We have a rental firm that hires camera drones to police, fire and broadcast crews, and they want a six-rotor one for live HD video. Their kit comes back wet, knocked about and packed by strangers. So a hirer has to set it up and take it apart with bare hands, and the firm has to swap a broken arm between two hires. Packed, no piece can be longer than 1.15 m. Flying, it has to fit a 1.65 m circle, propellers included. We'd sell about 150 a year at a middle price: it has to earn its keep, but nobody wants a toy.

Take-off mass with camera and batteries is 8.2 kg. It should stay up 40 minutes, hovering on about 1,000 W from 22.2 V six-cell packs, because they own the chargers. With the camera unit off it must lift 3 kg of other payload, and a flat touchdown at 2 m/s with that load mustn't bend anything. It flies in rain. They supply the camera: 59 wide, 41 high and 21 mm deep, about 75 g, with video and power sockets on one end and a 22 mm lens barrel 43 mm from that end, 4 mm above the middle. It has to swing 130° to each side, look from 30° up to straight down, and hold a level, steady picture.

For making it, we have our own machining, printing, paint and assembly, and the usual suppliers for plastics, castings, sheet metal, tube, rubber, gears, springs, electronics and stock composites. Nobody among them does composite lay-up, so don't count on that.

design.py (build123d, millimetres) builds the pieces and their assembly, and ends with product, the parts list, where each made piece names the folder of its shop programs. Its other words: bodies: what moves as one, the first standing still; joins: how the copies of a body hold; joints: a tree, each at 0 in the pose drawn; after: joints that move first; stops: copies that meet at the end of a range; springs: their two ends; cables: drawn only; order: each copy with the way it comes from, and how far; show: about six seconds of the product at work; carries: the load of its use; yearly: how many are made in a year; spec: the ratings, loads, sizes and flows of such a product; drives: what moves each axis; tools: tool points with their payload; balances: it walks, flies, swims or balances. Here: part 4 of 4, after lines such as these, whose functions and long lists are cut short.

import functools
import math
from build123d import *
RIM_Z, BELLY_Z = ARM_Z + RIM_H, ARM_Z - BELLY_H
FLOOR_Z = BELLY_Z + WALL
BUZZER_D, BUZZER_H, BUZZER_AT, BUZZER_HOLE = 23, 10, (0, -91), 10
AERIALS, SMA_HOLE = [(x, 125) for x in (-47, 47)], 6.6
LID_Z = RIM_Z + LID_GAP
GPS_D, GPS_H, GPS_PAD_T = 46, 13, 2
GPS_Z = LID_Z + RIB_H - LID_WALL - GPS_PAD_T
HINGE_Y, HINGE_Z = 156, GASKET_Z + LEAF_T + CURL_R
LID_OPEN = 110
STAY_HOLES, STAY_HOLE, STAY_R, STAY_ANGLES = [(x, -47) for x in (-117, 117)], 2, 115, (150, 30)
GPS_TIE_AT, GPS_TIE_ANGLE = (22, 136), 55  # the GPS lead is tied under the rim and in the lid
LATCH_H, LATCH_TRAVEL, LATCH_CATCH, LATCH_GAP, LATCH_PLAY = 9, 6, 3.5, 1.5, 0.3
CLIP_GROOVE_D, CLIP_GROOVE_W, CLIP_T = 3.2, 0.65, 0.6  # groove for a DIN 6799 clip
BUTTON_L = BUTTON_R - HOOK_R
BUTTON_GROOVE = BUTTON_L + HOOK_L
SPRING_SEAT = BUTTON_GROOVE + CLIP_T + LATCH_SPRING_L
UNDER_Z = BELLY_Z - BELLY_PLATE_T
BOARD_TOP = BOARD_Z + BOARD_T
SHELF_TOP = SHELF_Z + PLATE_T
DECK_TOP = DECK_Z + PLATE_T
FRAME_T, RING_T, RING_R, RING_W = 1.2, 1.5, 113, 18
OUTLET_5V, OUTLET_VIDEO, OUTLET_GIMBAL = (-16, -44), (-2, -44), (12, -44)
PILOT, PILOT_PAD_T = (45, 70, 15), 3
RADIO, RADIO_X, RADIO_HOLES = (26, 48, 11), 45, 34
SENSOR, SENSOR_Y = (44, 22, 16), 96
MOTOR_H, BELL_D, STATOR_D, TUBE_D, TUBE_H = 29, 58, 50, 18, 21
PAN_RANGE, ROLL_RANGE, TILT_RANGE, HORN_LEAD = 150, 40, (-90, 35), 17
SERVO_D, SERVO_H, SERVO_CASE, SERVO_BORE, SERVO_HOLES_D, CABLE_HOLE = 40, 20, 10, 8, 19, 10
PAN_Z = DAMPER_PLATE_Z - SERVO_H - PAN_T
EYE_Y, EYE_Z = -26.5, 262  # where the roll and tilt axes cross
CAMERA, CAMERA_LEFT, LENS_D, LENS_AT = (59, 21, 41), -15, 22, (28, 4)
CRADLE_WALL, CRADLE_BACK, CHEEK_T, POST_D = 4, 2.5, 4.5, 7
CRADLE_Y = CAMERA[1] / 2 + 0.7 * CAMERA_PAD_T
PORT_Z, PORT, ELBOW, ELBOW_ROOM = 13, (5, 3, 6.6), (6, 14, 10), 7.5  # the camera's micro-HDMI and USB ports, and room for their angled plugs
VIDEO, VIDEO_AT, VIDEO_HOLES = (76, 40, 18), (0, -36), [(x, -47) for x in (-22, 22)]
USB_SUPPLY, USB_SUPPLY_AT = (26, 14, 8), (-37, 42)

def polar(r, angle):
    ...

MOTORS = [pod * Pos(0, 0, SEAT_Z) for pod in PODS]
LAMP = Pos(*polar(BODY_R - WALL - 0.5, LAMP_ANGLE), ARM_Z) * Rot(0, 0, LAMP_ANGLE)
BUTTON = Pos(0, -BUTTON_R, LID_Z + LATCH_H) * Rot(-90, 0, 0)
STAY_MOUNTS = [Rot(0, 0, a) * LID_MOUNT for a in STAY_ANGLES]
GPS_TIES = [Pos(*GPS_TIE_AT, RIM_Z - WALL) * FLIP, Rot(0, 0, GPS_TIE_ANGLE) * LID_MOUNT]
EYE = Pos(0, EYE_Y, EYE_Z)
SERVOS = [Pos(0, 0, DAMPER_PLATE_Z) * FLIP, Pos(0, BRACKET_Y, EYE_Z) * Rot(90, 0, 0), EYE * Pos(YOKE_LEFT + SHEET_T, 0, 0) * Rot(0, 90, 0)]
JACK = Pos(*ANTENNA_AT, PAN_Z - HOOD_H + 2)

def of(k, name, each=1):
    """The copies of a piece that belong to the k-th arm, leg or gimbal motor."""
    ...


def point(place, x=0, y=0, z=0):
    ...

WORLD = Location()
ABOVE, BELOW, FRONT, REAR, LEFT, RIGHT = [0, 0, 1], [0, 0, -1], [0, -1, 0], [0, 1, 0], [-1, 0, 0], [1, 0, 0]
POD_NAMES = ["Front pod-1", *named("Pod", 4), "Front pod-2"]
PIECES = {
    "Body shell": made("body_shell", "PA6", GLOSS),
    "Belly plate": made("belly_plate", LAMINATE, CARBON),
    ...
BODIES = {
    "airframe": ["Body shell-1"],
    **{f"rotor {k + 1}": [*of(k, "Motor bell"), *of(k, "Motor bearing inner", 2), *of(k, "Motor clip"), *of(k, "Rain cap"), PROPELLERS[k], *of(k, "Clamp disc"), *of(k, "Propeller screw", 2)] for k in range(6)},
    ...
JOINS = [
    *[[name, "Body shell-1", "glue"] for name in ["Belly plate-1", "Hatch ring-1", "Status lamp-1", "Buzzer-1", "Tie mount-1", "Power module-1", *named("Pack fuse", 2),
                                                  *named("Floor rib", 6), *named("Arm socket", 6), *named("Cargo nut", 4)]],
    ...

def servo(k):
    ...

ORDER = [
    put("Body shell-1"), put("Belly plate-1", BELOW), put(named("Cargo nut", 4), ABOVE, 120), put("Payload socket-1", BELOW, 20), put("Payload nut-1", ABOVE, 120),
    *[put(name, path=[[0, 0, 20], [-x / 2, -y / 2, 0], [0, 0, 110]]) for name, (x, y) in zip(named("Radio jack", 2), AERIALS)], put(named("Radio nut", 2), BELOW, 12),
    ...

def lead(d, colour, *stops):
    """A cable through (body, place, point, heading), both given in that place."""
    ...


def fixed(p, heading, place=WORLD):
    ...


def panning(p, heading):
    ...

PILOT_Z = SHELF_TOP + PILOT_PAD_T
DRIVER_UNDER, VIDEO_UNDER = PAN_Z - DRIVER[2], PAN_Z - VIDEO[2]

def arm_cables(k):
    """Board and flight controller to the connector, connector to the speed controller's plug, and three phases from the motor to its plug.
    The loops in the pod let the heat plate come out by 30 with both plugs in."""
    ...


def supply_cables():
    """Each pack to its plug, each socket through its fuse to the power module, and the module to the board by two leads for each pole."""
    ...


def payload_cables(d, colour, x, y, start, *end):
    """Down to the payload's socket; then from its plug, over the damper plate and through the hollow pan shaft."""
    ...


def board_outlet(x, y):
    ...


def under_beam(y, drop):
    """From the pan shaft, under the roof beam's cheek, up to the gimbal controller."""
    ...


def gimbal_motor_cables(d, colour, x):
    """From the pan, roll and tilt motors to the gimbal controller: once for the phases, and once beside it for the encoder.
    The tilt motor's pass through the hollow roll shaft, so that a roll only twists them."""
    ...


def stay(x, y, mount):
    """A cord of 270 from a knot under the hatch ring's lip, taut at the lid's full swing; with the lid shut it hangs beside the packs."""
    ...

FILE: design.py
# Rails and wiring:
# 22.2 V from two 17 Ah packs in parallel, 45 A in hover and 180 A for seconds: XT90-S plugs, 10 AWG and an 80 A fuse each to the power module.
#   From there two 8 AWG leads of equal length go to the board's plus terminals J1 and J12, and two to J11 and J13: 170 A steady for each pole, behind 160 A of fuses.
#   Through a 40 A fuse each (F4 to F9) and the XT60 sockets J2 to J7, plus on pad 2, 14 AWG pairs (30 A at peak torque) go by the arm connectors to the 40 A speed controllers, and three phases on to each motor.
#   Each speed controller takes its command from the flight controller by a twisted pair through the same connector and plug, and stops its motor without it.
# 5 V 3 A from U1 (F1, 2 A) at J8, a JST XH, loaded 1.4 A: flight controller, and through it control receiver, telemetry radio, GPS and compass, and current sensor.
#   The flight controller drives the status lamp (I2C) and the buzzer, which tell of arming, failsafe and a low battery. Each radio has a coaxial lead to its antenna under the belly.
# 12 V 3 A from U2 (F2, 2 A) at J9, a Micro-Fit, loaded 1 A: through the payload plug and the pan shaft to the video transmitter and the camera supply, which gives the camera 5 V by USB.
# 12 V 5 A from U3 (F3, 5 A) at J10, a JST VH, loaded 4.6 A at peak torque: the same way to the gimbal controller, which drives the three motors and reads their encoders and the IMU.
# There are no brakes and no stop button: a disarm command stops the rotors, and pulling the two battery plugs isolates everything.
CABLES = [
    *supply_cables(),
    *[cable for k in range(6) for cable in arm_cables(k)],
    lead(2, "red", fixed((*OUTLET_5V, BOARD_TOP), ABOVE), fixed((OUTLET_5V[0] + 3, -48, SHELF_TOP + 2), ABOVE), fixed((OUTLET_5V[0] + 5, -PILOT[1] / 2, PILOT_Z + 8), REAR)),
    *[lead(2, "black", fixed((s * (RADIO_X - 9), RADIO[1] / 2, SHELF_TOP + 5), REAR), fixed((0.8 * x, 84, SHELF_TOP + 3), REAR), fixed((x, y, FLOOR_Z + 8), BELOW)) for s, (x, y) in zip((-1, 1), AERIALS)],
    *[lead(2, "grey", fixed((s * PILOT[0] / 2, 12, PILOT_Z + 4), (s, 0, 0)), fixed((s * (RADIO_X - RADIO[0] / 2), 12, PILOT_Z + 4), (s, 0, 0))) for s in (-1, 1)],
    lead(2, "grey", fixed((0, SENSOR_Y, FLOOR_Z + SENSOR[2]), ABOVE), fixed((0, SENSOR_Y - 18, PILOT_Z + 4), FRONT), fixed((0, PILOT[1] / 2, PILOT_Z + 4), FRONT)),
    lead(2, "green", fixed((-8, PILOT[1] / 2, PILOT_Z + 7), REAR), fixed((-8, RING_R, PILOT_Z + 9), REAR), fixed((-8, 0, 0), RIGHT, LAMP)),
    lead(1.5, "black", fixed((8, -PILOT[1] / 2, PILOT_Z + 7), FRONT), fixed((8, -72, PILOT_Z + 5), FRONT), fixed((*BUZZER_AT, FLOOR_Z + BUZZER_H), BELOW)),
    # The GPS lead passes outside the deck; between its two ties hangs a loop that outlasts the lid's swing
    lead(2.5, "grey", fixed((8, PILOT[1] / 2, PILOT_Z + 7), REAR), fixed((6, RING_R, PILOT_Z + 9), REAR), fixed((3, 136, RIM_Z - 30), ABOVE), fixed((0, 0, 6.5), RIGHT, GPS_TIES[0]),
         fixed((50, 120, RIM_Z - 28), BELOW), fixed((38, 106, DECK_TOP + 5), (-1, -0.4, 0)), fixed((22, 99, RIM_Z - 24), ABOVE), ("lid", WORLD, (52, 107, LID_Z + 8), RIGHT), ("lid", GPS_TIES[1], (0, 0, 6.5), REAR),
         ("lid", WORLD, (66, 62, LID_Z + 11), (-1, -1, 0)), ("lid", WORLD, (*polar(GPS_D / 2, GPS_TIE_ANGLE), GPS_Z - GPS_H / 2), (*polar(-1, GPS_TIE_ANGLE), 0))),
    *payload_cables(3, "orange", 1.8, -0.6, board_outlet(*OUTLET_GIMBAL), *under_beam(8, 26)),
    *payload_cables(2, "yellow", -0.4, -2.6, board_outlet(*OUTLET_VIDEO), panning((0, -13, VIDEO_UNDER - 8), FRONT), panning((0, -24, VIDEO_UNDER), ABOVE)),
    *payload_cables(2, "grey", -2.2, -0.2, [fixed((-6, -PILOT[1] / 2, PILOT_Z + 7), FRONT)], *under_beam(0, 22)),
    lead(2, "yellow", panning((-VIDEO[0] / 2, -22, PAN_Z - 9), LEFT), panning((-64.5, 4, DRIVER_UNDER - 3), REAR), panning((-60, 38, PAN_Z - 6), (1, 0.6, 0.2)),
         panning((USB_SUPPLY_AT[0] - USB_SUPPLY[0] / 2, USB_SUPPLY_AT[1] - 2, PAN_Z - 4), RIGHT)),
    *gimbal_motor_cables(2, "black", -1.2), *gimbal_motor_cables(1.5, "grey", 1.2),
    # The leads of IMU, HDMI and USB leave the camera in free loops, with slack at every roll and tilt
    lead(1.5, "grey", ("camera", EYE, (5, CRADLE_Y + CRADLE_BACK + 1.3, 6.5), ABOVE), ("camera", EYE, (4, 15, 27), (0, -0.3, 1)), panning((6, -24, EYE_Z + 54), (-0.6, 0, 1)),
         panning((-20, -14, EYE_Z + 54), (-1, 0.2, -0.3)), panning((-44, -2, EYE_Z + 58), (-0.6, 0.4, 1)), panning((-48, 4, DRIVER_UNDER), ABOVE)),
    lead(2.5, "black", ("camera", EYE, (CAMERA_LEFT - 3, 9, PORT_Z), REAR), ("camera", EYE, (CAMERA_LEFT - 2, 17, 25), (0, -0.2, 1)), ("yoke", EYE, (-20, -4, 44), (-0.3, -1, 0.1)),
         panning((-40, -50, EYE_Z + 44), LEFT), panning((-58, -40, PAN_Z - 22), (0, 0.3, 1)), panning((-VIDEO[0] / 2, -34, PAN_Z - 7), RIGHT)),
    lead(2, "red", ("camera", EYE, (CAMERA_LEFT - 3, 9, -PORT_Z), REAR), ("camera", EYE, (CAMERA_LEFT + 1, 21, -1), (0.2, 0, 1)), ("camera", EYE, (-8, 16, 26), (0.2, -0.1, 1)),
         panning((-4, 4, EYE_Z + 48), (-0.3, 1, 0.2)), panning((-28, 19, EYE_Z + 48), LEFT), panning((-52, 34, EYE_Z + 58), (0, 1, 0.8)), panning((*USB_SUPPLY_AT, PAN_Z - USB_SUPPLY[2]), ABOVE)),
    lead(2.5, "black", panning((-30, -50, VIDEO_UNDER), BELOW), ("hood", JACK, (0, 0, 8), BELOW)),
    *[stay(x, y, mount) for (x, y), mount in zip(STAY_HOLES, STAY_MOUNTS)],
]

product = {
    "name": "Carbon fibre hexacopter",
    "yearly": 150,
    "balances": True,
    "pieces": PIECES,
    "bodies": BODIES,
    "joins": JOINS,
    "joints": [
        *[{"name": f"rotor {k + 1}", "type": "hinge", "on": "airframe", "moves": f"rotor {k + 1}", "at": point(MOTORS[k], z=TUBE_H / 2), "axis": [0, 0, (-1) ** k]} for k in range(6)],
        {"name": "pan", "type": "hinge", "on": "airframe", "moves": "hood", "at": point(SERVOS[0], z=SERVO_CASE), "axis": ABOVE, "range": [-PAN_RANGE, PAN_RANGE]},
        {"name": "roll", "type": "hinge", "on": "hood", "moves": "yoke", "at": point(SERVOS[1], z=SERVO_CASE), "axis": REAR, "range": [-ROLL_RANGE, ROLL_RANGE]},
        {"name": "tilt", "type": "hinge", "on": "yoke", "moves": "camera", "at": point(SERVOS[2], z=SERVO_CASE), "axis": LEFT, "range": list(TILT_RANGE)},
        {"name": "lid", "type": "hinge", "on": "airframe", "moves": "lid", "at": [0, HINGE_Y, HINGE_Z], "axis": LEFT, "range": [0, LID_OPEN], "after": {"latch": LATCH_TRAVEL}},
        {"name": "latch", "type": "slide", "on": "lid", "moves": "button", "at": point(BUTTON, z=BUTTON_L), "axis": REAR, "range": [0, LATCH_TRAVEL]},
    ],
    "stops": [
        {"joint": "latch", "at": 0, "between": ["Latch hook-1", "Latch housing-1"]},
        {"joint": "latch", "at": LATCH_TRAVEL, "between": ["Latch hook-1", "Latch housing-1"]},
        {"joint": "lid", "at": 0, "between": ["Lid flange-1", "Lid gasket-1"]},
        {"joint": "lid", "at": LID_OPEN, "between": ["Hinge fork-1", "Body shell-1"]},
    ],
    "springs": [{"copy": "Latch spring-1", "from": ["lid", point(BUTTON, z=SPRING_SEAT)], "to": ["button", point(BUTTON, z=BUTTON_GROOVE + CLIP_T)]}],
    "drives": [
        *[{"joint": f"rotor {k + 1}", "by": [*of(k, "Motor stator"), *of(k, "Motor bell")], "rated": 0.5, "peak": 0.85, "speed": 36000} for k in range(6)],
        *[{"joint": name, "by": servo(k), "rated": 0.1, "peak": 0.15, "speed": 360} for k, name in enumerate(("pan", "roll", "tilt"))],
    ],
    "tools": [{"on": "Belly plate-1", "at": [0, 0, UNDER_Z], "payload_kg": 3}],
    "carries": [{"on": ["Belly plate-1"], "newtons": 30}],
    "cables": CABLES,
    "order": ORDER,
    "show": [
        {"move": {f"rotor {k + 1}": 900 * (n + 1) for k in range(6)} | look, "seconds": 1.5, "steady": True}
        for n, look in enumerate([{"tilt": -45, "pan": -70}, {"tilt": -90, "roll": 20}, {"tilt": -20, "pan": 90, "roll": -20}, {"tilt": 0, "pan": 0, "roll": 0}])
    ],
    "spec": {"grams": 8200, "volts": 22.2, "watts": 1000, "run_hours": 0.67,
             "loads": [{"on": POD_NAMES[1], "newtons": 38, "way": ABOVE, "at": point(MOTORS[1])}]},  # one rotor's full thrust
}
